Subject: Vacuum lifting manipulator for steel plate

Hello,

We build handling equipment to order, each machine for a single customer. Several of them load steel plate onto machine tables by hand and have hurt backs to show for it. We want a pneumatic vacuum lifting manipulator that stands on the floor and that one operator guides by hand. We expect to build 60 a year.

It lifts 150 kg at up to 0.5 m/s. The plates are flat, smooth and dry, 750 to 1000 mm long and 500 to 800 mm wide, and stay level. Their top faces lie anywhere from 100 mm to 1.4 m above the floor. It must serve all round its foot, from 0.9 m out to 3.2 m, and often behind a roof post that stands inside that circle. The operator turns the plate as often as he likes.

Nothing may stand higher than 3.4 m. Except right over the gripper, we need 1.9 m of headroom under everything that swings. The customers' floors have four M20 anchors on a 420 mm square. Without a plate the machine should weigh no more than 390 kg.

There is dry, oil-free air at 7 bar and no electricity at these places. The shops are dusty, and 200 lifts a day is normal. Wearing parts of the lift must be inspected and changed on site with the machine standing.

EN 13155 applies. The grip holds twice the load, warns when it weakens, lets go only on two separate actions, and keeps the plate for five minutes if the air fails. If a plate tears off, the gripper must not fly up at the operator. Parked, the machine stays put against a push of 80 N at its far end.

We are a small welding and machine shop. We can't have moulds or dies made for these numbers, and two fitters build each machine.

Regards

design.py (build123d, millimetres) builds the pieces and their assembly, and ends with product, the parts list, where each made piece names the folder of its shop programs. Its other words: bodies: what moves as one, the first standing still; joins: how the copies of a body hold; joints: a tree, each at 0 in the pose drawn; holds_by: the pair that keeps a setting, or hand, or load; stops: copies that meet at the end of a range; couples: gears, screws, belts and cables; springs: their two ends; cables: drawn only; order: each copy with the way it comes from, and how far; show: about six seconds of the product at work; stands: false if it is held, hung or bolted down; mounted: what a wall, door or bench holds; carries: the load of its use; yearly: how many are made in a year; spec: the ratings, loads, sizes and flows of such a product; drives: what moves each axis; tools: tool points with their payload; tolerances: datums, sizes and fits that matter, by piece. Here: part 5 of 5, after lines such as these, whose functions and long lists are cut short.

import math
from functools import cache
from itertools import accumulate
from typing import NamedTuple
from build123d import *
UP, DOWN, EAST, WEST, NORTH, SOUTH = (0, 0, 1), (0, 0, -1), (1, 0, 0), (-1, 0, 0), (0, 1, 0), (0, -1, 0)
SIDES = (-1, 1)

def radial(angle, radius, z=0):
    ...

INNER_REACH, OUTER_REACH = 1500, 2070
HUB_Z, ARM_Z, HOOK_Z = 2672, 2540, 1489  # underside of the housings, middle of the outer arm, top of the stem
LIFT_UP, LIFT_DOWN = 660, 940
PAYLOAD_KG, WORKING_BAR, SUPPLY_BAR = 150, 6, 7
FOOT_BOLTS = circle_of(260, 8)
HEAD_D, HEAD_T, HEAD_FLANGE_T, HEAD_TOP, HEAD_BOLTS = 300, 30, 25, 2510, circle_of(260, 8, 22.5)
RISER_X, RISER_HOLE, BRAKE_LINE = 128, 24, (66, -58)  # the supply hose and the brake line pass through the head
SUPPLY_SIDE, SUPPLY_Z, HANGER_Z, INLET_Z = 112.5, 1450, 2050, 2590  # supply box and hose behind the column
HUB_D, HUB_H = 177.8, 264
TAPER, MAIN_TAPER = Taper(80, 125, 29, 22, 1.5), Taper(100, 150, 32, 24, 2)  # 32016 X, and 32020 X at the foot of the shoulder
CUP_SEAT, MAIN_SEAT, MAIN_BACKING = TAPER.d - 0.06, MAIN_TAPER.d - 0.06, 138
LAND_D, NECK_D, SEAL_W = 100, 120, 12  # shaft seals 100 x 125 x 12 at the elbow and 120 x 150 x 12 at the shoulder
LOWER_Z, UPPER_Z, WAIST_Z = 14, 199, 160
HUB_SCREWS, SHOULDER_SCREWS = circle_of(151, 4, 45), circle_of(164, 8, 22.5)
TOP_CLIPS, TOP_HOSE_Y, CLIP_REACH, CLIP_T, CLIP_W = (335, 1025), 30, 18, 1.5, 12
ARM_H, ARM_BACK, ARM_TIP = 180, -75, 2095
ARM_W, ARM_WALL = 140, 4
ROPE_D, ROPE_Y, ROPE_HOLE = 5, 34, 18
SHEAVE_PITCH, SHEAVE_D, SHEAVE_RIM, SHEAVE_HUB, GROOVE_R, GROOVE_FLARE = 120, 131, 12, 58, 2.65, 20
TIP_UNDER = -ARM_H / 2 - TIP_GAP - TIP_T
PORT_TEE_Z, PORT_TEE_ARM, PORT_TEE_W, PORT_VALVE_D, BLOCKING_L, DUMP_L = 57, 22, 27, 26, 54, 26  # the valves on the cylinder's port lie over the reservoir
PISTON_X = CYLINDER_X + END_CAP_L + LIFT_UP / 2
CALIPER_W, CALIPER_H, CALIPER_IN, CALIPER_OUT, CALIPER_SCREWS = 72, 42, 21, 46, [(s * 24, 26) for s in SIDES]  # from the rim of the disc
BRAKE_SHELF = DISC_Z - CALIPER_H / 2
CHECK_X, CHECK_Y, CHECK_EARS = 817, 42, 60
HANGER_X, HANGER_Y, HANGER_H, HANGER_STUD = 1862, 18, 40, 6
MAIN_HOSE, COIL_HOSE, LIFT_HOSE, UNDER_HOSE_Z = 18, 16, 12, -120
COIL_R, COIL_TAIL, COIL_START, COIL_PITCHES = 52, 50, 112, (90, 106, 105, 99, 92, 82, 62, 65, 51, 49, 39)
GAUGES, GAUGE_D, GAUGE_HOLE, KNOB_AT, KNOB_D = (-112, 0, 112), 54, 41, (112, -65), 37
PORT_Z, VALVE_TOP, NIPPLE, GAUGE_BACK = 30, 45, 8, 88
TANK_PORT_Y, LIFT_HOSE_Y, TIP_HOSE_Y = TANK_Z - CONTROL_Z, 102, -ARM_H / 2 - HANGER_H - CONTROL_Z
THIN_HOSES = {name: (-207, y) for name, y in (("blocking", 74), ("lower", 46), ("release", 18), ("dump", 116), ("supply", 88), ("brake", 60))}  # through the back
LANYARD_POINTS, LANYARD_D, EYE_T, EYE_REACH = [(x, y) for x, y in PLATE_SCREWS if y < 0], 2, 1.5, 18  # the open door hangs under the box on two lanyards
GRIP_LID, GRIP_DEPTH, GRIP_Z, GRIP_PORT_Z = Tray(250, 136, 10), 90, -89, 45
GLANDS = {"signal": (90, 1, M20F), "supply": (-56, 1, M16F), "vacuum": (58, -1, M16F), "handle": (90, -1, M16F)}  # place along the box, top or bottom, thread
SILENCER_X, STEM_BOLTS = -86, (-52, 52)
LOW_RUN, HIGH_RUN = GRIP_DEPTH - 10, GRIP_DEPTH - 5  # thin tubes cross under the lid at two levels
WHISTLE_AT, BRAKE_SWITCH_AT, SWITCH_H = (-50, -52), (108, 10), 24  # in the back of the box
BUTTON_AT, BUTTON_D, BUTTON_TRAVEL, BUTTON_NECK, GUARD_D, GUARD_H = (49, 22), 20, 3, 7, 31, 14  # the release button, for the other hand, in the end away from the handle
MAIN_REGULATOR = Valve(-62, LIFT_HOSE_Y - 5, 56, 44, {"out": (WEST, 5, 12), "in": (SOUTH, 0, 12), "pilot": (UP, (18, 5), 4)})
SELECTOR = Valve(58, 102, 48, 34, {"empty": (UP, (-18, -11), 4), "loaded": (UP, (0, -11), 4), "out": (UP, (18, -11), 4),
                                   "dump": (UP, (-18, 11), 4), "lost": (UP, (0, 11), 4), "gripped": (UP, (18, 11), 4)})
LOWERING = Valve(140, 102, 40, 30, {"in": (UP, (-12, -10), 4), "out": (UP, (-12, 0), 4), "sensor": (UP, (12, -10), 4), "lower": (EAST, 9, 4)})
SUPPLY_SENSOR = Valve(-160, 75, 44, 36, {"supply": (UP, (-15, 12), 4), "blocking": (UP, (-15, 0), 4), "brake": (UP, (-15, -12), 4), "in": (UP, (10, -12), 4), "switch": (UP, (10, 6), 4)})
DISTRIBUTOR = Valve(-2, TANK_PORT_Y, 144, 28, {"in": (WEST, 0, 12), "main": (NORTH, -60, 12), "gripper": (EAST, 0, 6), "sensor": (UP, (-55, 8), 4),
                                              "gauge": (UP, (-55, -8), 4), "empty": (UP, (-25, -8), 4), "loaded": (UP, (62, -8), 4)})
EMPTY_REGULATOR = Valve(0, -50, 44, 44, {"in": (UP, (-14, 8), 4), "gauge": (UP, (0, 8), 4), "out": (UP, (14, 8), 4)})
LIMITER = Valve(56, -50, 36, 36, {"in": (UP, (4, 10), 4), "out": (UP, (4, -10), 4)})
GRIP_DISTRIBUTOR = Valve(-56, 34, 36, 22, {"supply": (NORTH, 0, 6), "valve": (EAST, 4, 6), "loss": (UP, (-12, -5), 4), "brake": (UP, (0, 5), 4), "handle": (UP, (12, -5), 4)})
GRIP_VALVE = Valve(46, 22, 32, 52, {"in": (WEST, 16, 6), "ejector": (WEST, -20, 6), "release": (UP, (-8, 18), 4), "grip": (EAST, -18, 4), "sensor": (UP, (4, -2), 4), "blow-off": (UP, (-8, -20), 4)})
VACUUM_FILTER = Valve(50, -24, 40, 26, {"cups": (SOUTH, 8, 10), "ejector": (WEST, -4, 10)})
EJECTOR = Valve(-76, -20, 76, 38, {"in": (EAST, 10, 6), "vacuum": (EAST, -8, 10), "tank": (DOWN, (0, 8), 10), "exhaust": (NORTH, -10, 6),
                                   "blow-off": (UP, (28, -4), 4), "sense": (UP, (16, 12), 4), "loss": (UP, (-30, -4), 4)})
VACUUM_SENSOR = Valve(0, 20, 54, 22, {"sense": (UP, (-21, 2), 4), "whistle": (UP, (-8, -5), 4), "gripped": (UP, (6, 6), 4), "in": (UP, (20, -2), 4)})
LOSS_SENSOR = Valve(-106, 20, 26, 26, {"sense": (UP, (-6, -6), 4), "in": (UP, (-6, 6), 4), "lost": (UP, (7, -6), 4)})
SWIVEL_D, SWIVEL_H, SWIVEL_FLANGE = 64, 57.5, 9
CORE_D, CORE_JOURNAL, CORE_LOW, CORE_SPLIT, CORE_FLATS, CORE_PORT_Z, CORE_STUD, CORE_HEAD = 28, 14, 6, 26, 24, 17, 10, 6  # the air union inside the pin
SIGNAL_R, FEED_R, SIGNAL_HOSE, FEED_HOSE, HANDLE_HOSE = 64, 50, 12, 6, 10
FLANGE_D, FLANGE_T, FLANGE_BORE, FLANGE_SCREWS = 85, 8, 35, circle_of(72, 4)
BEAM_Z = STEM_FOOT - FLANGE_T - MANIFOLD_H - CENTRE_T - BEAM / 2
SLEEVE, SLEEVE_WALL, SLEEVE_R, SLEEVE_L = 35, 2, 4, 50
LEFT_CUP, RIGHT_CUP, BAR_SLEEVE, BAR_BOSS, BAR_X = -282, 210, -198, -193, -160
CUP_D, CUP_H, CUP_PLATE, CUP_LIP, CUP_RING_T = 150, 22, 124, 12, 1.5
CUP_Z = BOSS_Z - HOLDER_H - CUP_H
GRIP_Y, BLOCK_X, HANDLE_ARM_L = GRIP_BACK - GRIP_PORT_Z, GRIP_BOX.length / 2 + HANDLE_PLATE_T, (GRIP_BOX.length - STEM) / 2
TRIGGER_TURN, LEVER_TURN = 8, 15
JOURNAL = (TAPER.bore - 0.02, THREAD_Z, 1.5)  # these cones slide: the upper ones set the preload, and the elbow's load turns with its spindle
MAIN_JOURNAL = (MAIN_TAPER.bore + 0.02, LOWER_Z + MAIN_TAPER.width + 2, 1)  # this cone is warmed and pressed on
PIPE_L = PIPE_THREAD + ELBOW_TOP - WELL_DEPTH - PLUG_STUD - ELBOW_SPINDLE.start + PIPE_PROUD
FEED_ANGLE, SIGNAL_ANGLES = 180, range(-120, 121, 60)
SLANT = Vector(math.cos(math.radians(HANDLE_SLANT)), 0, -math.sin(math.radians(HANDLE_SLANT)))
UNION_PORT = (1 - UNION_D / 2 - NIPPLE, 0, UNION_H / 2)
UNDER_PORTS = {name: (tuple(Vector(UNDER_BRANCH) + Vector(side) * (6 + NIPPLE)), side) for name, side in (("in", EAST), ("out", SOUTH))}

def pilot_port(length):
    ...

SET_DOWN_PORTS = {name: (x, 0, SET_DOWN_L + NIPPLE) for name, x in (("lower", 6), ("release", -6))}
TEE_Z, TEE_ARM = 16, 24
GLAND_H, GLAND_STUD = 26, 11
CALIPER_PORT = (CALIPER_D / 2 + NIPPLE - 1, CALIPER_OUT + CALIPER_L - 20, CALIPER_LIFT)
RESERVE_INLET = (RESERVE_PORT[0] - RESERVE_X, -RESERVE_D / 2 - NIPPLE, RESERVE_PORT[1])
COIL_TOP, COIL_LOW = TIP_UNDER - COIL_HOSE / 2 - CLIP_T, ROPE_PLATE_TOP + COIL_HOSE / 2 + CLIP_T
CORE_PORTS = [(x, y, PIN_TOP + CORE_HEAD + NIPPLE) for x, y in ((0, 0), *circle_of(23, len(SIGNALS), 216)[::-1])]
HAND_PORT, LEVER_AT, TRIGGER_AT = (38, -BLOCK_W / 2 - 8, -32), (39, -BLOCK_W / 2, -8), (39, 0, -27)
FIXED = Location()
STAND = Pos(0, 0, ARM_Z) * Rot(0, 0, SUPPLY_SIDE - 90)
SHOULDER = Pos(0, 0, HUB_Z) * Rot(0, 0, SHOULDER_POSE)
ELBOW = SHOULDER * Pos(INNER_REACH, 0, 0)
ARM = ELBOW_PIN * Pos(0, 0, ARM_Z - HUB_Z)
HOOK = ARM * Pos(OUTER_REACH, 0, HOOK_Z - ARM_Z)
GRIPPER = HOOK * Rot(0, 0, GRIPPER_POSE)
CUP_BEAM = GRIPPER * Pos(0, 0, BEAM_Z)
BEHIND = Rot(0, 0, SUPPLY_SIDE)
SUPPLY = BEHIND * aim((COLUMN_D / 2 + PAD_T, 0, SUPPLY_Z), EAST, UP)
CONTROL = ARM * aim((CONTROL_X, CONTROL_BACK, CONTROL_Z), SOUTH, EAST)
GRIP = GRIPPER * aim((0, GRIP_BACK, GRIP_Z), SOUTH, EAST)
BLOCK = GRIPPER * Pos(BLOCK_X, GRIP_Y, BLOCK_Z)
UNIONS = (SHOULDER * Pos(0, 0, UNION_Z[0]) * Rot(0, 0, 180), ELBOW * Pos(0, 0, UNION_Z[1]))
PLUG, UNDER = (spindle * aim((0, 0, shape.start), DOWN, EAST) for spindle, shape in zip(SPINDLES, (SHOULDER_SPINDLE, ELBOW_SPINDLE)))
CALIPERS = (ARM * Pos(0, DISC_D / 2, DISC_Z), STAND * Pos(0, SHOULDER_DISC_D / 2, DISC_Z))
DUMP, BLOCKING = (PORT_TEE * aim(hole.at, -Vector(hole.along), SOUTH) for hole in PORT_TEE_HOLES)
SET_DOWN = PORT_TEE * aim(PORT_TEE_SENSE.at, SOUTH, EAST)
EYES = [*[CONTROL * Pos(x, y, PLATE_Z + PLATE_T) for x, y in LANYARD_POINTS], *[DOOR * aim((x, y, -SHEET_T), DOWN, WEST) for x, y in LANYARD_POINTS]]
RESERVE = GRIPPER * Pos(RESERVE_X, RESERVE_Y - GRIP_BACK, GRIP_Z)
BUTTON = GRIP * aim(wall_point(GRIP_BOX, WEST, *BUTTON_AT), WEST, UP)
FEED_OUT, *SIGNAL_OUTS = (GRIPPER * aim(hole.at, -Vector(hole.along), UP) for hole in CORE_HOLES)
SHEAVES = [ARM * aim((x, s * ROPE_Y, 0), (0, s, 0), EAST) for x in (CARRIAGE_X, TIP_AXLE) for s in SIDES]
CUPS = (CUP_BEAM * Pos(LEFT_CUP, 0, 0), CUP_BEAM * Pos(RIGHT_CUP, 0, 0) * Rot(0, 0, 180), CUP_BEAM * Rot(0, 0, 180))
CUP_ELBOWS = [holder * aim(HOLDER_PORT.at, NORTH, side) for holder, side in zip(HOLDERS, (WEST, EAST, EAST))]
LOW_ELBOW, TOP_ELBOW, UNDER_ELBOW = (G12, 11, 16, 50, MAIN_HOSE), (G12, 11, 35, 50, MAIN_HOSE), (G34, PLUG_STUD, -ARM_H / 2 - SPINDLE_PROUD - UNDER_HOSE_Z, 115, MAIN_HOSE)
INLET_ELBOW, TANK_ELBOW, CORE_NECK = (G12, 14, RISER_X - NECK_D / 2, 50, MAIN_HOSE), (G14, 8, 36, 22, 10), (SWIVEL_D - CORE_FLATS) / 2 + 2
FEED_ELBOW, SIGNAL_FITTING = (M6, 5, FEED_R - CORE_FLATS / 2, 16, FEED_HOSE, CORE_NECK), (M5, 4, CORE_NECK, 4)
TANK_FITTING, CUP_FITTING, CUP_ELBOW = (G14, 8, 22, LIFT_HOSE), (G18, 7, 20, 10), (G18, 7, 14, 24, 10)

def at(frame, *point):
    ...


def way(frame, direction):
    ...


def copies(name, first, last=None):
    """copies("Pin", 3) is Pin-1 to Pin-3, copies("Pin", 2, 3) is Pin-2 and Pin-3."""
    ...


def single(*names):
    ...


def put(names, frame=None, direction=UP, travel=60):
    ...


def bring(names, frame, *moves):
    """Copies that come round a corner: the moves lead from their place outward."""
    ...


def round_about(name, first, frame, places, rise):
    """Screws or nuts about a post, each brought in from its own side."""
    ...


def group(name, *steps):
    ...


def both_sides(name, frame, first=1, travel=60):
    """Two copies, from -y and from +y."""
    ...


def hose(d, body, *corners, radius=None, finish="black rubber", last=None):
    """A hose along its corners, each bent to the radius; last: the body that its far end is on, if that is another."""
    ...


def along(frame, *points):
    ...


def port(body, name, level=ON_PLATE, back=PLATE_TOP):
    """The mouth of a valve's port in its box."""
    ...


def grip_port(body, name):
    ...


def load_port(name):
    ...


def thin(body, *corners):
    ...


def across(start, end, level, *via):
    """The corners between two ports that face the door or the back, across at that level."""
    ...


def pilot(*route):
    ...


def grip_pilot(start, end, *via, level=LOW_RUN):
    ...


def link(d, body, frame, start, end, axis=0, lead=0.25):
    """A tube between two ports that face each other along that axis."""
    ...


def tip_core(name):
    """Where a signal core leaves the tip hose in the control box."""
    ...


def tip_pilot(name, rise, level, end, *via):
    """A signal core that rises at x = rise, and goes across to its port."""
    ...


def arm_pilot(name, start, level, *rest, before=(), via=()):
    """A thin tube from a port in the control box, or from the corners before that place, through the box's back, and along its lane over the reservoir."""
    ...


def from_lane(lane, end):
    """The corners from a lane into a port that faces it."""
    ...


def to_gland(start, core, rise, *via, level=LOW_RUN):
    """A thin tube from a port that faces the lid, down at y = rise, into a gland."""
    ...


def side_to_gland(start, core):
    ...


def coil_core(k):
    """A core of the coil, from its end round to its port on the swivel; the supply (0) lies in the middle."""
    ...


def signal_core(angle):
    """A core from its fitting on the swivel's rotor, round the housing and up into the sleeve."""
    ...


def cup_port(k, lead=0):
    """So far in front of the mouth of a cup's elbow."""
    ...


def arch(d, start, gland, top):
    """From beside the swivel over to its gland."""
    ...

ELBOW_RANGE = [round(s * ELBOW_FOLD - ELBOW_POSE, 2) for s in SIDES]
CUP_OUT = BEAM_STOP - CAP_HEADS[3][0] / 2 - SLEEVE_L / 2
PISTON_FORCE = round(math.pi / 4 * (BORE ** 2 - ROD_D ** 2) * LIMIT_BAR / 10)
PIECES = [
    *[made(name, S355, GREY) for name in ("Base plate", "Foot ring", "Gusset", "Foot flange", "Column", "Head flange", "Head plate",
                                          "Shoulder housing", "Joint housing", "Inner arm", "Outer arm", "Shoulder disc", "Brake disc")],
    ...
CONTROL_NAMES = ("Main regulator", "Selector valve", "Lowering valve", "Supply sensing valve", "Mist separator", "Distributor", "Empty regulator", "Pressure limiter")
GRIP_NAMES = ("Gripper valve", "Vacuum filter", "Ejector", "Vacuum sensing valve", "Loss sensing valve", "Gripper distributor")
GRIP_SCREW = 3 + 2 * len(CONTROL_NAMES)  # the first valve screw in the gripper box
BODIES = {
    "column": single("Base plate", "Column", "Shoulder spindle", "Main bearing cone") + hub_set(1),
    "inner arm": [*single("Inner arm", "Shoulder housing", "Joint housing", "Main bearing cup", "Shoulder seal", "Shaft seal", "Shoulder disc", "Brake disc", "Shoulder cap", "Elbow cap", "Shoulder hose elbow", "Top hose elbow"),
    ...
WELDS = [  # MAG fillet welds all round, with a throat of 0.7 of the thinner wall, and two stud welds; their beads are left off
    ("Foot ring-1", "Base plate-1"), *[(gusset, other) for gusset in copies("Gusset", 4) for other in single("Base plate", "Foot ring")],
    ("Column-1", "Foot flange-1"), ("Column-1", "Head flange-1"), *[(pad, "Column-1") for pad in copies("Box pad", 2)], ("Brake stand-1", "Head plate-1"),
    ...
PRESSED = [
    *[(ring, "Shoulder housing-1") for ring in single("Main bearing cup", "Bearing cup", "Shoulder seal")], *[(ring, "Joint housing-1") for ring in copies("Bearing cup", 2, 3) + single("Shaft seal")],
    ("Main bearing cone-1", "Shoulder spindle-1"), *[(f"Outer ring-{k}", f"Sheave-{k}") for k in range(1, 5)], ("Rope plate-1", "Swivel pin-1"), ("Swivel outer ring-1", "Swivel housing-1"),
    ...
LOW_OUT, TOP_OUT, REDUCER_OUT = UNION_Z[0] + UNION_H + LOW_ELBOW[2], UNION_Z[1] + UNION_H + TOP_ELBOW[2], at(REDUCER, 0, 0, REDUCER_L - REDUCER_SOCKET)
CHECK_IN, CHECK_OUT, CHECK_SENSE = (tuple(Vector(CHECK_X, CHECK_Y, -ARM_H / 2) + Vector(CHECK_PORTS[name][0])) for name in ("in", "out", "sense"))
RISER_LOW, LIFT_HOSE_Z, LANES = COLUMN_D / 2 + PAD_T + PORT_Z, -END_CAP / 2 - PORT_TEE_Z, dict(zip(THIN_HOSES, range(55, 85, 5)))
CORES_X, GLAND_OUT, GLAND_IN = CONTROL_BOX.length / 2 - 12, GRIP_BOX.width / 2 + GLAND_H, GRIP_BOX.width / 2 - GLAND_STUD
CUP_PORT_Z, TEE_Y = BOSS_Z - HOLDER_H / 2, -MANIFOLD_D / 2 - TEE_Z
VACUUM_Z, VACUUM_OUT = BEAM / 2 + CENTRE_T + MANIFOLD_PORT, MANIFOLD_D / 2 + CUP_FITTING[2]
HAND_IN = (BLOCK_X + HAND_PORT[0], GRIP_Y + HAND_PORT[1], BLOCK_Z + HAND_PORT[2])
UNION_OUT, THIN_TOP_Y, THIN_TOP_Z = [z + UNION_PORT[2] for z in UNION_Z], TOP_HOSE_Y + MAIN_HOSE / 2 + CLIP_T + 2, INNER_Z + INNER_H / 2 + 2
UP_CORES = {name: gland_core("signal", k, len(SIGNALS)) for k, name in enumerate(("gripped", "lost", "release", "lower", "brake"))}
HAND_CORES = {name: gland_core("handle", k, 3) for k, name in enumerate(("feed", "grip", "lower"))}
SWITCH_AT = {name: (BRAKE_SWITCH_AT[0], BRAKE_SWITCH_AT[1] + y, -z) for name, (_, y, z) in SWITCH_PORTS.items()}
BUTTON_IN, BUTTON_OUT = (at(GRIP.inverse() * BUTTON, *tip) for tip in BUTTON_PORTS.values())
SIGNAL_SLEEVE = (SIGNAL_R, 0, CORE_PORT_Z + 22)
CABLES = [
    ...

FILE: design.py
    arm_pilot("release", (192, *tip_core("release")[1:]), 74, *from_lane(LANES["release"], at(SET_DOWN, *SET_DOWN_PORTS["release"])), before=[tip_core("release")], via=[(140, 50), (-150, 46)]),
    arm_pilot("dump", port(SELECTOR, "dump"), 66, *from_lane(LANES["dump"], at(DUMP, *pilot_port(DUMP_L)))),
    arm_pilot("supply", port(SUPPLY_SENSOR, "supply"), 66, *along(ARM, (CHECK_SENSE[0] + 28, LANES["supply"], LIFT_HOSE_Z), (CHECK_SENSE[0] + 14, *CHECK_SENSE[1:]), CHECK_SENSE)),
    # the brake line: tied to the main hose under the outer arm and on the inner arm
    arm_pilot("brake", port(SUPPLY_SENSOR, "brake"), 66, *along(ARM, (CHECK_X - 40, LANES["brake"], LIFT_HOSE_Z), (CHECK_X - 90, CHECK_Y + 12, LIFT_HOSE_Z)),
              at(UNDER, 200, *UNDER_PORTS["in"][0][1:]), at(UNDER, *UNDER_PORTS["in"][0])),
    hose(4, "outer arm", at(UNDER, *UNDER_PORTS["out"][0]), at(UNDER, 0, -ARM_W / 2 - 14, UNDER_PORTS["out"][0][2]), at(ARM, 0, ARM_W / 2 + 14, 0),
         *along(CALIPERS[0], (CALIPER_PORT[0] + 16, CALIPER_PORT[1], -50), (CALIPER_PORT[0] + 16, *CALIPER_PORT[1:]), CALIPER_PORT)),
    hose(4, "inner arm", at(UNIONS[1], *UNION_PORT), *along(SHOULDER, (INNER_REACH - 110, 0, UNION_OUT[1]), (TOP_CLIPS[1] + 70, THIN_TOP_Y, THIN_TOP_Z), (TOP_CLIPS[0] - 60, THIN_TOP_Y, THIN_TOP_Z),
                                                            (130, 22, UNION_OUT[0]), (70, 0, UNION_OUT[0])), at(UNIONS[0], *UNION_PORT), radius=60),
    hose(4, "column", REDUCER_OUT, *along(BEHIND, (0, 0, REDUCER_OUT[2] - 30), (*BRAKE_LINE, REDUCER_OUT[2] - 30), (*BRAKE_LINE, ARM_Z + BRAKE_SHELF)),
         *along(CALIPERS[1], (CALIPER_PORT[0] + 16, CALIPER_OUT, -CALIPER_H / 2), (CALIPER_PORT[0] + 16, *CALIPER_PORT[1:]), CALIPER_PORT)),
    pilot(port(DISTRIBUTOR, "sensor"), port(SUPPLY_SENSOR, "in"), 66), pilot(port(DISTRIBUTOR, "empty"), port(EMPTY_REGULATOR, "in"), 66),
    pilot(port(DISTRIBUTOR, "loaded"), port(LIMITER, "in"), 66), pilot(port(EMPTY_REGULATOR, "out"), port(SELECTOR, "empty"), 66),
    pilot(port(SELECTOR, "out"), port(LOWERING, "in"), 66), pilot(port(LOWERING, "out"), port(MAIN_REGULATOR, "pilot"), 66),
    pilot(load_port("gauge"), (GAUGES[2], 0, GAUGE_BACK), 74),
    # the four tubes to the door lie in loops, so that it turns down on its lanyards with the air on
    pilot(port(DISTRIBUTOR, "gauge"), (GAUGES[0], 0, GAUGE_BACK), 70, (-57, -105), (GAUGES[0], -105)),
    pilot(port(EMPTY_REGULATOR, "gauge"), (GAUGES[1], 0, GAUGE_BACK), 74, (0, -112), (-40, -112), (-40, -8)),
    pilot(port(LIMITER, "out"), load_port("in"), 66, (35, -112), (load_port("in")[0], -112)),
    pilot(load_port("out"), port(SELECTOR, "loaded"), 66, (135, -112), (172, -90), (110, 30)),
    *[hose(LANYARD_D, "outer arm", *along(box, (0, EYE_REACH, LANYARD_D), (0, 50, LANYARD_D)), *along(door, (0, 50, LANYARD_D), (0, EYE_REACH, LANYARD_D)), radius=30, finish="steel") for box, door in zip(EYES, EYES[2:])],
    hose(FEED_HOSE, "outer arm", *along(CONTROL, port(DISTRIBUTOR, "gripper"), (176, TANK_PORT_Y, PORT_Z), (176, TIP_HOSE_Y, PORT_Z), (CORES_X, TIP_HOSE_Y, PORT_Z)), finish="blue plastic"),
    tip_pilot("gripped", 190, 66, port(SELECTOR, "gripped")), tip_pilot("lost", 198, 74, port(SELECTOR, "lost")), tip_pilot("brake", 198, 82, port(SUPPLY_SENSOR, "switch")),
    link(4, "outer arm", CONTROL, port(LOWERING, "lower"), tip_core("lower")),
    hose(COIL_HOSE, "outer arm", at(CONTROL, CORES_X, TIP_HOSE_Y, PORT_Z), *along(ARM, (HANGER_X + 50, HANGER_Y, -ARM_H / 2 - HANGER_H), (OUTER_REACH - COIL_TAIL - 35, COIL_R, COIL_TOP),
                                                                                  (OUTER_REACH - COIL_TAIL, COIL_R, COIL_TOP)), radius=120),
    *[coil_core(k) for k in range(len(CORE_PORTS))],
    hose(FEED_HOSE, "gripper", *arch(FEED_HOSE, radial(FEED_ANGLE, FEED_R, CORE_PORT_Z + FEED_ELBOW[3]), "supply", grip_port(GRIP_DISTRIBUTOR, "supply")[1])),
    *[signal_core(angle) for angle in SIGNAL_ANGLES], hose(SIGNAL_HOSE, "gripper", *arch(SIGNAL_HOSE, SIGNAL_SLEEVE, "signal", GLAND_IN)),  # five cores in one braided sleeve
    link(6, "gripper", GRIP, grip_port(GRIP_DISTRIBUTOR, "valve"), grip_port(GRIP_VALVE, "in")), link(6, "gripper", GRIP, grip_port(GRIP_VALVE, "ejector"), grip_port(EJECTOR, "in")),
    link(10, "gripper", GRIP, grip_port(VACUUM_FILTER, "ejector"), grip_port(EJECTOR, "vacuum")), link(6, "gripper", GRIP, grip_port(EJECTOR, "exhaust"), (SILENCER_X, GLAND_IN, GRIP_PORT_Z), axis=1),
    hose(10, "gripper", at(GRIP, *grip_port(EJECTOR, "tank")), at(RESERVE, *RESERVE_INLET)),
    grip_pilot(grip_port(GRIP_VALVE, "blow-off"), grip_port(EJECTOR, "blow-off"), level=HIGH_RUN), grip_pilot(grip_port(GRIP_VALVE, "sensor"), grip_port(VACUUM_SENSOR, "in")),
    grip_pilot(grip_port(EJECTOR, "sense"), grip_port(VACUUM_SENSOR, "sense")), grip_pilot(grip_port(EJECTOR, "loss"), grip_port(LOSS_SENSOR, "sense")),
    grip_pilot(grip_port(GRIP_DISTRIBUTOR, "loss"), grip_port(LOSS_SENSOR, "in")), grip_pilot(grip_port(VACUUM_SENSOR, "whistle"), (*WHISTLE_AT, GLAND_STUD)),
    grip_pilot(grip_port(GRIP_DISTRIBUTOR, "brake"), SWITCH_AT["in"], (70, 44), level=HIGH_RUN),
    to_gland(grip_port(VACUUM_SENSOR, "gripped"), UP_CORES["gripped"], 32), to_gland(grip_port(LOSS_SENSOR, "lost"), UP_CORES["lost"], 20, (-20, 6), (50, 8), level=HIGH_RUN),
    thin("gripper", *along(GRIP, SWITCH_AT["brake"], (*SWITCH_AT["brake"][:2], UP_CORES["brake"][2] + 1), (UP_CORES["brake"][0], 44, UP_CORES["brake"][2]), UP_CORES["brake"])),
    thin("gripper", *along(GRIP, BUTTON_IN, *[(x, y, BUTTON_IN[2]) for x, y in ((-70, BUTTON_AT[0]), (-40, 59), (78, 59), (UP_CORES["release"][0], 16))], (UP_CORES["release"][0], 16, UP_CORES["release"][2]), UP_CORES["release"])),
    thin("gripper", *along(GRIP, BUTTON_OUT, *across((-26, *BUTTON_OUT[1:]), grip_port(GRIP_VALVE, "release"), LOW_RUN))), side_to_gland(grip_port(GRIP_VALVE, "grip"), HAND_CORES["grip"]),
    to_gland(grip_port(GRIP_DISTRIBUTOR, "handle"), HAND_CORES["feed"], -24, (20, 0)), link(4, "gripper", GRIP, HAND_CORES["lower"], UP_CORES["lower"], axis=1),
    hose(HANDLE_HOSE, "gripper", *along(GRIPPER, (GLANDS["handle"][0], GRIP_Y, GRIP_Z - GLAND_IN), (GLANDS["handle"][0], GRIP_Y, HAND_IN[2] - 38), (*HAND_IN[:2], HAND_IN[2] - 38), HAND_IN), radius=37),  # three cores in one sheath
    hose(10, "gripper", at(GRIP, *grip_port(VACUUM_FILTER, "cups")), *along(GRIPPER, (GLANDS["vacuum"][0], GRIP_Y, GRIP_Z - GLAND_OUT - 25), (100, -25, -320), (VACUUM_OUT + 36, 0, BEAM_Z + VACUUM_Z),
         (VACUUM_OUT, 0, BEAM_Z + VACUUM_Z)), radius=38),
    hose(10, "gripper", *along(CUP_BEAM, (-TEE_ARM, TEE_Y, VACUUM_Z), (-70, TEE_Y, VACUUM_Z), (-175, -70, CUP_PORT_Z + 2)), cup_port(0, 26), cup_port(0), radius=45, last="left cup"),
    hose(10, "gripper", *along(CUP_BEAM, (TEE_ARM, TEE_Y, VACUUM_Z), (58, TEE_Y, VACUUM_Z), (72, -124, 28), (134, -118, -12)), cup_port(1, 42), cup_port(1), last="right cup"),
    hose(10, "gripper", *along(CUP_BEAM, (0, VACUUM_OUT, VACUUM_Z), (0, VACUUM_OUT + 36, VACUUM_Z)), cup_port(2, VACUUM_OUT + 36 - CUP_ELBOW[3]), cup_port(2)),
]


def cap_steps(k, cap, elbow):
    """The nut sets the preload, a tab locks it, and the cap closes the housing; the union, with its pipe, goes down through it and over the torque pin, and a key through its port tightens its rotor."""
    return [*[put(f"{name}-{k}", FIXED, UP, 80) for name in ("Thrust washer", "Spindle tab washer", "Locknut")], put(cap, FIXED), put(copies("Cap screw", 4 * k - 3, 4 * k), FIXED),
            put(f"Dust ring-{k}", FIXED), put(f"Torque pin-{k}", FIXED), put(f"@union {k}", FIXED, UP, PIPE_L + 80), put(elbow, FIXED)]


def sheave_group(k):
    return group(f"sheave {k}", put(f"Sheave-{k}"), put([f"Inner ring-{k}", f"Outer ring-{k}"], SHEAVES[k - 1]), put(f"Circlip-{k}", SHEAVES[k - 1]))


def cup_steps(k):
    return [put(f"Cup holder-{k}", FIXED, DOWN), put(f"Sealing ring-{k}", FIXED, DOWN), put([f"Cup plate-{k}", f"Suction cup-{k}"], FIXED, DOWN), put(f"Cup elbow-{k}", CUP_ELBOWS[k - 1], UP, 20)]


def valve_steps(frame, names, first):
    return [step for k, name in enumerate(names) for step in (put(f"{name}-1", frame, UP, 110), put(copies("Valve screw", first + 2 * k, first + 2 * k + 1), frame, DOWN, 20))]


# Each weldment is coated before anything is fitted to it, and clinch nuts and studs go in before their box is coated;
# ropes and hoses follow their fittings, and shims and grout under the base set the shoulder plumb
ORDER = [
    group("base", put("Base plate-1"), put("Foot ring-1", FIXED), put(copies("Gusset", 4), FIXED)),
    group("column", put("Foot flange-1"), put("Column-1", FIXED), put("Head flange-1", FIXED), put(copies("Box pad", 2), BEHIND, EAST)),
    put("@base"), put("@column", FIXED), *round_about("Foot screw", 1, FIXED, FOOT_BOLTS, 45), put("Hose hanger-1", BEHIND, EAST),
    group("supply box", put("Supply box-1"), put("Large clinch nut-7", SUPPLY, DOWN, 15), put(copies("Small clinch nut", 3, 4), SUPPLY, NORTH, 15), *valve_steps(SUPPLY, ["Service unit"], 1),
          put("Inlet coupling-1", SUPPLY, WEST), put("Panel nut-1", SUPPLY, EAST, 20), put("Large grommet-1", SUPPLY, EAST)),
    put("@supply box", SUPPLY), put(copies("Pad screw", 4), SUPPLY, UP, 130), put("Supply door-1", SUPPLY), put("Door lock-2", SUPPLY), put(copies("Door screw", 3, 4), SUPPLY, SOUTH),

    group("inner arm", put("Inner arm-1"), put("Shoulder housing-1", SHOULDER, WEST), put("Joint housing-1", SHOULDER, EAST), put("Main bearing cup-1", FIXED, DOWN),
          *[put([f"Bearing cone-{k}", f"Bearing cup-{k}"], FIXED, side, 90) for k, side in enumerate((UP, DOWN, UP), 1)],
          put("Shaft seal-1", FIXED, DOWN), put("Brake disc-1", FIXED, DOWN), put(copies("Disc screw", 9, 12), FIXED, DOWN), put(copies("Hose clip", 2), FIXED), put(copies("Clip screw", 2), FIXED)),
    *[group(f"union {k}", put([f"Union rotor-{k}", f"Union body-{k}"]), put(f"Brake pipe-{k}", FIXED, DOWN)) for k in (1, 2)],
    # On the bench: disc and seal go over the spindle, the warmed cone is pressed home, and the arm is lowered onto it; the disc's screws then draw the seal in
    group("shoulder seal", put("Shoulder disc-1"), put("Shoulder seal-1", FIXED)),
    group("head", put("Head plate-1"), put("Brake stand-1", FIXED), put("Fender-1", FIXED, DOWN), put("Shoulder spindle-1", FIXED, UP, 170), put(copies("Spindle screw", 8), FIXED, DOWN),
          put("Inlet elbow-1", BEHIND, EAST, 100), put("@shoulder seal", FIXED, UP, 300), put("Main bearing cone-1", FIXED, UP, 260), put("@inner arm", FIXED, UP, 300),
          *[bring(f"Disc screw-{k}", STAND, (0, 0, -30), (math.copysign(400, at(STAND.inverse() * SHOULDER, x, y, 0)[0]), 0, 0)) for k, (x, y) in enumerate(SHOULDER_SCREWS, 1)],
          *cap_steps(1, "Shoulder cap-1", "Shoulder hose elbow-1"), put("Spindle plug-1", FIXED, DOWN, 140), put("Pipe reducer-1", FIXED, DOWN),
          put("Brake caliper-2", STAND, NORTH, 80), put(copies("Caliper screw", 3, 4), FIXED)),
    put("@head", FIXED, UP, 140), *round_about("Head screw", 1, BEHIND, HEAD_BOLTS, -60),

    *[sheave_group(k) for k in range(1, 5)],
    group("carriage", put("Crosshead-1"), put("@sheave 1", ARM, SOUTH), put("@sheave 2", ARM, NORTH), *both_sides("Shoe spacer", ARM), put("Guide shoe-1", ARM, SOUTH),
          put(copies("Carriage keeper", 2), ARM, NORTH, 120), put(copies("Shoe screw", 2), ARM, SOUTH), put("Guide shoe-2", ARM, NORTH), put(copies("Shoe screw", 3, 4), ARM, NORTH)),
    group("cylinder", put(single("Cylinder barrel", "Piston rod")), put(copies("Cylinder saddle", 2), FIXED, DOWN), put(copies("Saddle screw", 4), FIXED, DOWN),
          put(single("Damper barrel", "Damper rod"), FIXED), put(copies("Damper screw", 4), FIXED), put("Damper yoke-1", ARM, EAST, 100), put("Yoke screw-1", ARM, EAST),
          put("@carriage", ARM, EAST, 140), put("Rod nut-1", ARM, EAST, 80)),
    group("tip sheaves", put("Tip spacer-1"), put("@sheave 3", ARM, SOUTH), put("@sheave 4", ARM, NORTH)),
    group("tip bracket", put("Tip bracket-1"), put("Large clinch nut-1", FIXED), put(copies("Rope bush", 2), FIXED, UP, 130)),
    group("anchor", put("Rope anchor-1"), put(copies("Rope stop", 2), ARM, EAST), *both_sides("Rope screw", ARM)),
    group("outer arm", put("Outer arm-1"), put("Elbow spindle-1", FIXED, UP, 220), put("Brake bracket-1", ARM, NORTH), put("@cylinder", ARM, EAST, 2100), put(copies("Cylinder bolt", 4), FIXED, DOWN, 70),
          put("Cylinder tee-1", FIXED, DOWN, 70), put("Blocking valve-1", ARM, EAST, 20), put("Dump valve-1", ARM, WEST, 20), put("Load sensing valve-1", ARM, NORTH),
          put("@anchor", ARM, EAST, 220), put(copies("Anchor screw", 2), FIXED, DOWN),
          put("@tip sheaves", ARM, EAST, 180), *both_sides("Axle collar", ARM), put("Tip axle-1", ARM, NORTH, 180),
          *both_sides("Axle cap", ARM), *both_sides("Axle screw", ARM), put("End cover-1", ARM, WEST), put("Tip keeper-1", ARM, NORTH, 150), put("End cover-2", ARM, EAST),
          put(["Cover screw-1", "Cover screw-3"], FIXED, DOWN), put(["Cover screw-2", "Cover screw-4"], FIXED), put("@tip bracket", ARM, EAST, 120), *both_sides("Keeper screw", ARM), *both_sides("Tip screw", ARM),
          put("Hose hanger-2", FIXED, DOWN), put("Check valve-1", FIXED, DOWN), put(copies("Check valve screw", 2), FIXED, DOWN),
          put("Hatch cover-1", FIXED), put(copies("Hatch screw", 4), FIXED)),
    put("@outer arm", FIXED, DOWN, 320), *cap_steps(2, "Elbow cap-1", "Top hose elbow-1"), put("Under hose elbow-1", FIXED, DOWN), put("Brake caliper-1", ARM, NORTH, 80), put(copies("Caliper screw", 2), FIXED),

    group("reservoir", put("Reservoir-1"), put("Reservoir elbow-1", ARM, WEST), put("Drain valve-1", FIXED, DOWN), put("Relief valve-1", ARM, NORTH)),
    put(copies("Strap", 4), FIXED, UP, 200), put("@reservoir", FIXED, DOWN, 100), put(copies("Strap screw", 4), FIXED),
    group("valve plate", put("Mounting plate-1"), *valve_steps(CONTROL, CONTROL_NAMES, 3)),
    group("control box", put("Control box-1"), put(copies("Standoff", 4), CONTROL, DOWN, 20), put(copies("Large clinch nut", 2, 5), FIXED, DOWN, 15), put("Large clinch nut-6", CONTROL, DOWN, 15),
          put(copies("Small clinch nut", 2), FIXED, UP, 15), put(copies("Large grommet", 2, 3), CONTROL, WEST), put("Large grommet-4", CONTROL, EAST), put(copies("Small grommet", len(THIN_HOSES)), CONTROL, DOWN),
          put("@valve plate", CONTROL, UP, 130), put(copies("Lanyard eye", 2), CONTROL, UP, 130), put(copies("Plate screw", 4), CONTROL, UP, 130), put(copies("Box washer", 4), FIXED), put(copies("Box bar", 2), FIXED), put(copies("Box screw", 4), FIXED)),
    put("@control box", FIXED, DOWN, 100), put(copies("Strap screw", 5, 8), FIXED), put("Reservoir fitting-1", ARM, EAST, 40),
    group("door", put("Control door-1"), put(copies("Gauge", 3), CONTROL), put(copies("Gauge nut", 3), CONTROL, DOWN), put(copies("Legend plate", 3), CONTROL),
          put("Load regulator-1", CONTROL, DOWN), put("Panel nut-2", CONTROL), put("Regulator knob-1", CONTROL),
          *[put(names, CONTROL, DOWN) for names in (copies("Door stud", 2), copies("Lanyard eye", 3, 4), copies("Lanyard nut", 2))]),
    put("@door", CONTROL), put("Door lock-1", CONTROL), put(copies("Door screw", 2), FIXED, DOWN),

    group("swivel housing", put("Swivel housing-1"), put(single("Swivel inner ring", "Swivel outer ring"), FIXED, DOWN)),
    group("swivel", put("Rope plate-1"), put("Swivel pin-1", FIXED), put("@swivel housing", FIXED, DOWN), put("Swivel washer-1", FIXED, DOWN), put("Tab washer-1", FIXED, DOWN), put("Swivel nut-1", FIXED, DOWN),
          put(single("Swivel stator", "Swivel rotor"), FIXED, UP, 90), put("Supply elbow-1", GRIPPER, WEST), *[put(f"Signal fitting-{k}", place) for k, place in enumerate(SIGNAL_OUTS, 1)],
          put(copies("Rope terminal", 2), FIXED), put(copies("Terminal nut", 2), FIXED)),
    group("handle", put("Handle block-1"), put("Handle bar-1", BLOCK, SLANT), put("Hand grip-1", BLOCK, SLANT, 130), put(single("Hand valve", "Trigger", "Thumb lever"), FIXED, DOWN, 100), put(copies("Hand valve screw", 2), FIXED)),
    group("gripper box", put("Gripper box-1"), *[bring(copies("Small clinch nut", k, k + 1), GRIP, (0, 0, -10), (-50 * s, 0, 0), (0, 0, 40)) for k, s in zip((5, 7), SIDES)],
          bring(single("Release valve", "Release button"), GRIP, (50, 0, 0), (0, 0, 100)), put("Button guard-1", BUTTON),
          put(single("Supply gland", "Signal gland", "Silencer"), FIXED), put(copies("Hose gland", 2), FIXED, DOWN),
          bring(single("Gland nut", "Signal gland nut", "Silencer nut"), GRIP, (0, -40, 0), (0, 0, 100)), bring(copies("Gland nut", 2, 3), GRIP, (0, 45, 0), (0, 0, 100)),
          put("Whistle-1", GRIP, DOWN), put("Bulkhead nut-1", GRIP, UP, 110), put("Brake switch-1", GRIP, UP, 120), put("Bulkhead nut-2", GRIP, DOWN), *valve_steps(GRIP, GRIP_NAMES, GRIP_SCREW)),
    group("stem", put("Stem-1"), put("Stem flange-1", FIXED), put("Stem flange-2", FIXED, DOWN), *both_sides("Stem pad", GRIPPER), put("Handle arm-1", GRIP, EAST), put("Handle plate-1", GRIP, EAST),
          put("Coupling plate-1", FIXED, DOWN), *round_about("Flange screw", 5, GRIPPER, FLANGE_SCREWS, 25),
          put("@swivel", FIXED), *round_about("Flange screw", 1, GRIPPER, FLANGE_SCREWS, -25), put("@gripper box", GRIP, UP, 90), put(copies("Stem screw", 2), GRIP, UP, 110),
          put("@handle", GRIP, EAST), bring(copies("Handle screw", 2), GRIP, (-48, 0, 0), (0, 0, 100)), put("Gripper lid-1", GRIP), put(copies("Lid screw", 4), GRIP),
          put("Vacuum tank-1", GRIPPER, NORTH), put(copies("Tank screw", 2), GRIPPER, NORTH, 100), put("Vacuum gauge-1", GRIPPER, EAST)),
    *[group(f"slider {k}", put(f"Sleeve-{k}"), put(f"Knob boss-{k}", FIXED), put(f"Cup boss-{k}", FIXED, DOWN), *cup_steps(k)) for k in (1, 2)],
    group("bar slider", put("Bar sleeve-1"), put("Knob boss-3", CUP_BEAM, SOUTH), put("Bar pad-1", FIXED)),
    group("cup frame", put("Beam-1"), put("Centre plate-1", FIXED), put("Cup boss-3", FIXED, DOWN), put("Vacuum manifold-1", FIXED), put(copies("Manifold screw", 4), FIXED, DOWN),
          put("Vacuum tee-1", CUP_BEAM, SOUTH), put("Vacuum fitting-1", CUP_BEAM, EAST), put("Vacuum fitting-2", CUP_BEAM, NORTH), put("Cup washer-1", FIXED, DOWN), *cup_steps(3),
          put("@bar slider", CUP_BEAM, WEST, 200), put(copies("Gib screw", 2), FIXED), put("Bar foot-1", FIXED), put("Bar foot bolt-1", FIXED),
          put("@slider 1", CUP_BEAM, WEST, 100), put("@slider 2", CUP_BEAM, EAST, 170), put(copies("Star knob", 2), FIXED), put("Star knob-3", CUP_BEAM, SOUTH),
          put(copies("Stop screw", 2), FIXED), put("Beam plug-1", CUP_BEAM, WEST), put("Beam plug-2", CUP_BEAM, EAST), put("Guide bar-1", FIXED), put("Bar nut-1", FIXED, UP, 480), put("Bar grip-1", FIXED, UP, 150)),
    put("@stem", FIXED, DOWN), put("@cup frame", FIXED, DOWN), put("Coupling bolt-1", CUP_BEAM, SOUTH, 70), put("Coupling nut-1", CUP_BEAM, NORTH),
    {"put": ["Coiled hose-1"], "in_place": "wound"},  # bought as a coil, and twirled onto the hanging ropes
    put("Hose ferrule-1", FIXED, DOWN),  # it comes crimped on its hose
    put("Coil clip-1", ARM, WEST, 30), put("Clip screw-3", FIXED, DOWN, 20), put("Coil clip-2", ARM, NORTH, 20), put("Clip screw-4", FIXED, UP, 20),
    put("Sheet-1", FIXED, DOWN),
]


def lifted(travel):
    """The rope paid out, and the sheaves that it rolls."""
    turn = math.degrees(2 * travel / SHEAVE_PITCH)
    return {"lift": travel, **{f"sheave {k}": round(turn / (2 if k < 3 else 1)) for k in range(1, 5)}}


def passage(start, end, bore):
    return {"of": "air", "bar": SUPPLY_BAR, "in": start, "out": end, "bore": bore}


FLOWS = [
    passage(at(BEHIND, RISER_X, 0, INLET_Z - INLET_ELBOW[3] + 6), at(SHOULDER, LOW_ELBOW[3] - 6, 0, LOW_OUT), 8),
    passage(at(ELBOW, 6 - TOP_ELBOW[3], 0, TOP_OUT), at(ARM, UNDER_ELBOW[3] - 6, 0, UNDER_HOSE_Z), 8),
    passage(at(HOOK, 0, 0, CORE_PORTS[0][2] - 2), at(FEED_OUT, FEED_ELBOW[3] - 2, 0, FEED_ELBOW[2]), 2),
]


def seat(d, z, size):
    return {"at": [d / 2, 0, z], "size": size, "ra": 1.6}


def spindle_fits(land, *journals):
    """journals: (diameter, z) of each, the lowest first."""
    d, z = journals[0]
    return {"general": "ISO 2768-mK", "datums": [[land / 2 - 5, 0, LOWER_Z], [d / 2, 0, z]], "features": [seat(d, z, "js6") for d, z in journals]}


def housing_fits(lower_d):
    return {"general": "ISO 2768-mK", "datums": [[HUB_D / 2 - 5, 0, HUB_H], [CUP_SEAT / 2, 0, UPPER_Z + TAPER.cup / 2]],
            "features": [seat(d, z + TAPER.width / 2, "JS7") for d, z in ((lower_d, LOWER_Z), (CUP_SEAT, UPPER_Z))]}


TOLERANCES = {
    "Shoulder spindle": spindle_fits(NECK_D, (MAIN_JOURNAL[0], LOWER_Z + MAIN_TAPER.width / 2), (JOURNAL[0], UPPER_Z + TAPER.width / 2)),
    "Elbow spindle": spindle_fits(LAND_D, (JOURNAL[0], LOWER_Z + TAPER.width / 2)),
    "Shoulder housing": housing_fits(MAIN_SEAT), "Joint housing": housing_fits(CUP_SEAT),
}

product = {
    "name": "Pneumatic rope manipulator with vacuum gripper",
    "yearly": 60,
    "pieces": {name: entry for piece in PIECES for name, entry in piece.items()},
    "bodies": BODIES,
    "joins": [*[[a, b, "weld"] for a, b in WELDS], *[[a, b, "press"] for a, b in PRESSED], *[[plate, "Control door-1", "glue"] for plate in copies("Legend plate", 3)], ["Fender-1", "Head plate-1", "glue"],
              *[[f"Dust ring-{k}", cap, "glue"] for k, cap in enumerate(single("Shoulder cap", "Elbow cap"), 1)], *[[ring, "Brake pipe-1", "crimp"] for ring in single("Spindle plug", "Pipe reducer")],  # by their compression rings
              *[[strap, "Outer arm-1", "clamp"] for strap in copies("Strap", 4)], ["Coil clip-1", "Coiled hose-1", "clamp"]],  # the second clip clamps its other end to the rope plate

    "joints": [
        {"name": "shoulder", "type": "hinge", "on": "column", "moves": "inner arm", "at": at(SHOULDER, 0, 0, HUB_H / 2), "axis": UP},
        {"name": "elbow", "type": "hinge", "on": "inner arm", "moves": "outer arm", "at": at(ELBOW, 0, 0, HUB_H / 2), "axis": UP, "range": ELBOW_RANGE},
        {"name": "lift", "type": "cord", "on": "outer arm", "moves": "rope block", "at": at(ARM, OUTER_REACH, -ROPE_Y, TIP_UNDER), "axis": DOWN, "range": [-LIFT_UP, LIFT_DOWN]},  # it hangs midway between two ropes
        {"name": "gripper turn", "type": "hinge", "on": "rope block", "moves": "gripper", "at": at(HOOK, 0, 0, SWIVEL_H / 2), "axis": UP},
        {"name": "piston", "type": "slide", "on": "outer arm", "moves": "carriage", "at": at(ARM, PISTON_X, 0, 0), "axis": way(ARM, EAST), "range": [-LIFT_UP / 2, LIFT_DOWN / 2]},
        *[{"name": f"sheave {k}", "type": "hinge", "on": "carriage" if k < 3 else "outer arm", "moves": f"sheave {k}", "at": at(SHEAVES[k - 1], 0, 0, 0), "axis": way(ARM, NORTH)} for k in range(1, 5)],
        {"name": "left cup", "type": "slide", "on": "gripper", "moves": "left cup", "at": at(CUPS[0], 0, 0, 0), "axis": way(CUP_BEAM, EAST), "range": [-CUP_OUT - LEFT_CUP, BAR_SLEEVE - SLEEVE_L - LEFT_CUP], "holds_by": ["Star knob-1", "Beam-1"]},
        {"name": "right cup", "type": "slide", "on": "gripper", "moves": "right cup", "at": at(CUPS[1], 0, 0, 0), "axis": way(CUP_BEAM, EAST), "range": [CUP_D - RIGHT_CUP, CUP_OUT - RIGHT_CUP], "holds_by": ["Star knob-2", "Beam-1"]},
        *[{"name": name, "type": "hinge", "on": "gripper", "moves": name, "at": at(BLOCK, *pivot), "axis": way(BLOCK, SOUTH), "range": [0, turn], "holds_by": "hand"}
          for name, pivot, turn in (("trigger", TRIGGER_AT, TRIGGER_TURN), ("thumb lever", LEVER_AT, LEVER_TURN))],
        {"name": "release button", "type": "slide", "on": "gripper", "moves": "release button", "at": at(BUTTON, 0, 0, 0), "axis": way(BUTTON, DOWN), "range": [0, BUTTON_TRAVEL], "holds_by": "hand"},
    ],
    "stops": [
        *[{"joint": "elbow", "at": end, "between": ["Outer arm-1", "Fender-1"]} for end in ELBOW_RANGE],  # bearings and union turn all 360 degrees, but the longer outer arm can't pass the column: 342 are left
        *[{"joint": "piston", "at": end, "between": ["Piston rod-1", "Cylinder barrel-1"]} for end in (-LIFT_UP / 2, LIFT_DOWN / 2)],
        {"joint": "left cup", "at": -CUP_OUT - LEFT_CUP, "between": ["Sleeve-1", "Stop screw-1"]}, {"joint": "left cup", "at": BAR_SLEEVE - SLEEVE_L - LEFT_CUP, "between": ["Sleeve-1", "Bar sleeve-1"]},
        {"joint": "right cup", "at": CUP_OUT - RIGHT_CUP, "between": ["Sleeve-2", "Stop screw-2"]}, {"joint": "right cup", "at": CUP_D - RIGHT_CUP, "between": ["Suction cup-2", "Suction cup-3"]},
    ],
    "couples": [{"follows": "piston", "drive": "lift", "ratio": 0.5, "cable": True}],
    "springs": [{"copy": "Coiled hose-1", "from": ["outer arm", at(ARM, OUTER_REACH, 0, COIL_TOP)], "to": ["rope block", at(HOOK, 0, 0, COIL_LOW)]}],  # a hose that opens and closes like a spring, and carries nothing
    # The limiter caps the pull, so rated and peak are one. The lift has no friction brake: the blocking valve on the port traps the cylinder's air
    "drives": [{"joint": "lift", "by": ["Cylinder barrel-1", "Piston rod-1"], "rated": PISTON_FORCE // 2, "peak": PISTON_FORCE // 2, "speed": 500}],
    "tools": [{"on": "Suction cup-3", "at": at(CUP_BEAM, 0, 0, CUP_Z), "payload_kg": PAYLOAD_KG}],
    "cables": CABLES,
    "order": ORDER,
    "show": [
        {"move": lifted(820), "seconds": 1.7},
        {"move": {"trigger": TRIGGER_TURN}, "seconds": 0.2},
        {"move": {"trigger": 0, **lifted(-50)}, "seconds": 1.8},
        {"move": {"shoulder": 35, "elbow": -100, "gripper turn": 90}, "seconds": 1.8},
        {"move": {"thumb lever": LEVER_TURN, **lifted(200)}, "seconds": 0.7},
        {"move": {"release button": BUTTON_TRAVEL}, "seconds": 0.2},
        {"move": {"shoulder": 0, "elbow": 0, "gripper turn": 0, "thumb lever": 0, "release button": 0, **lifted(0)}, "seconds": 1.7},
    ],
    "stands": False,
    "mounted": ["Base plate-1"],  # by four M20 floor anchors, which are left out
    "carries": [{"on": copies("Cup plate", 3), "newtons": round(9.81 * PAYLOAD_KG)}],
    "tolerances": TOLERANCES,
    "spec": {"grams": 390000, "flows": FLOWS},
}
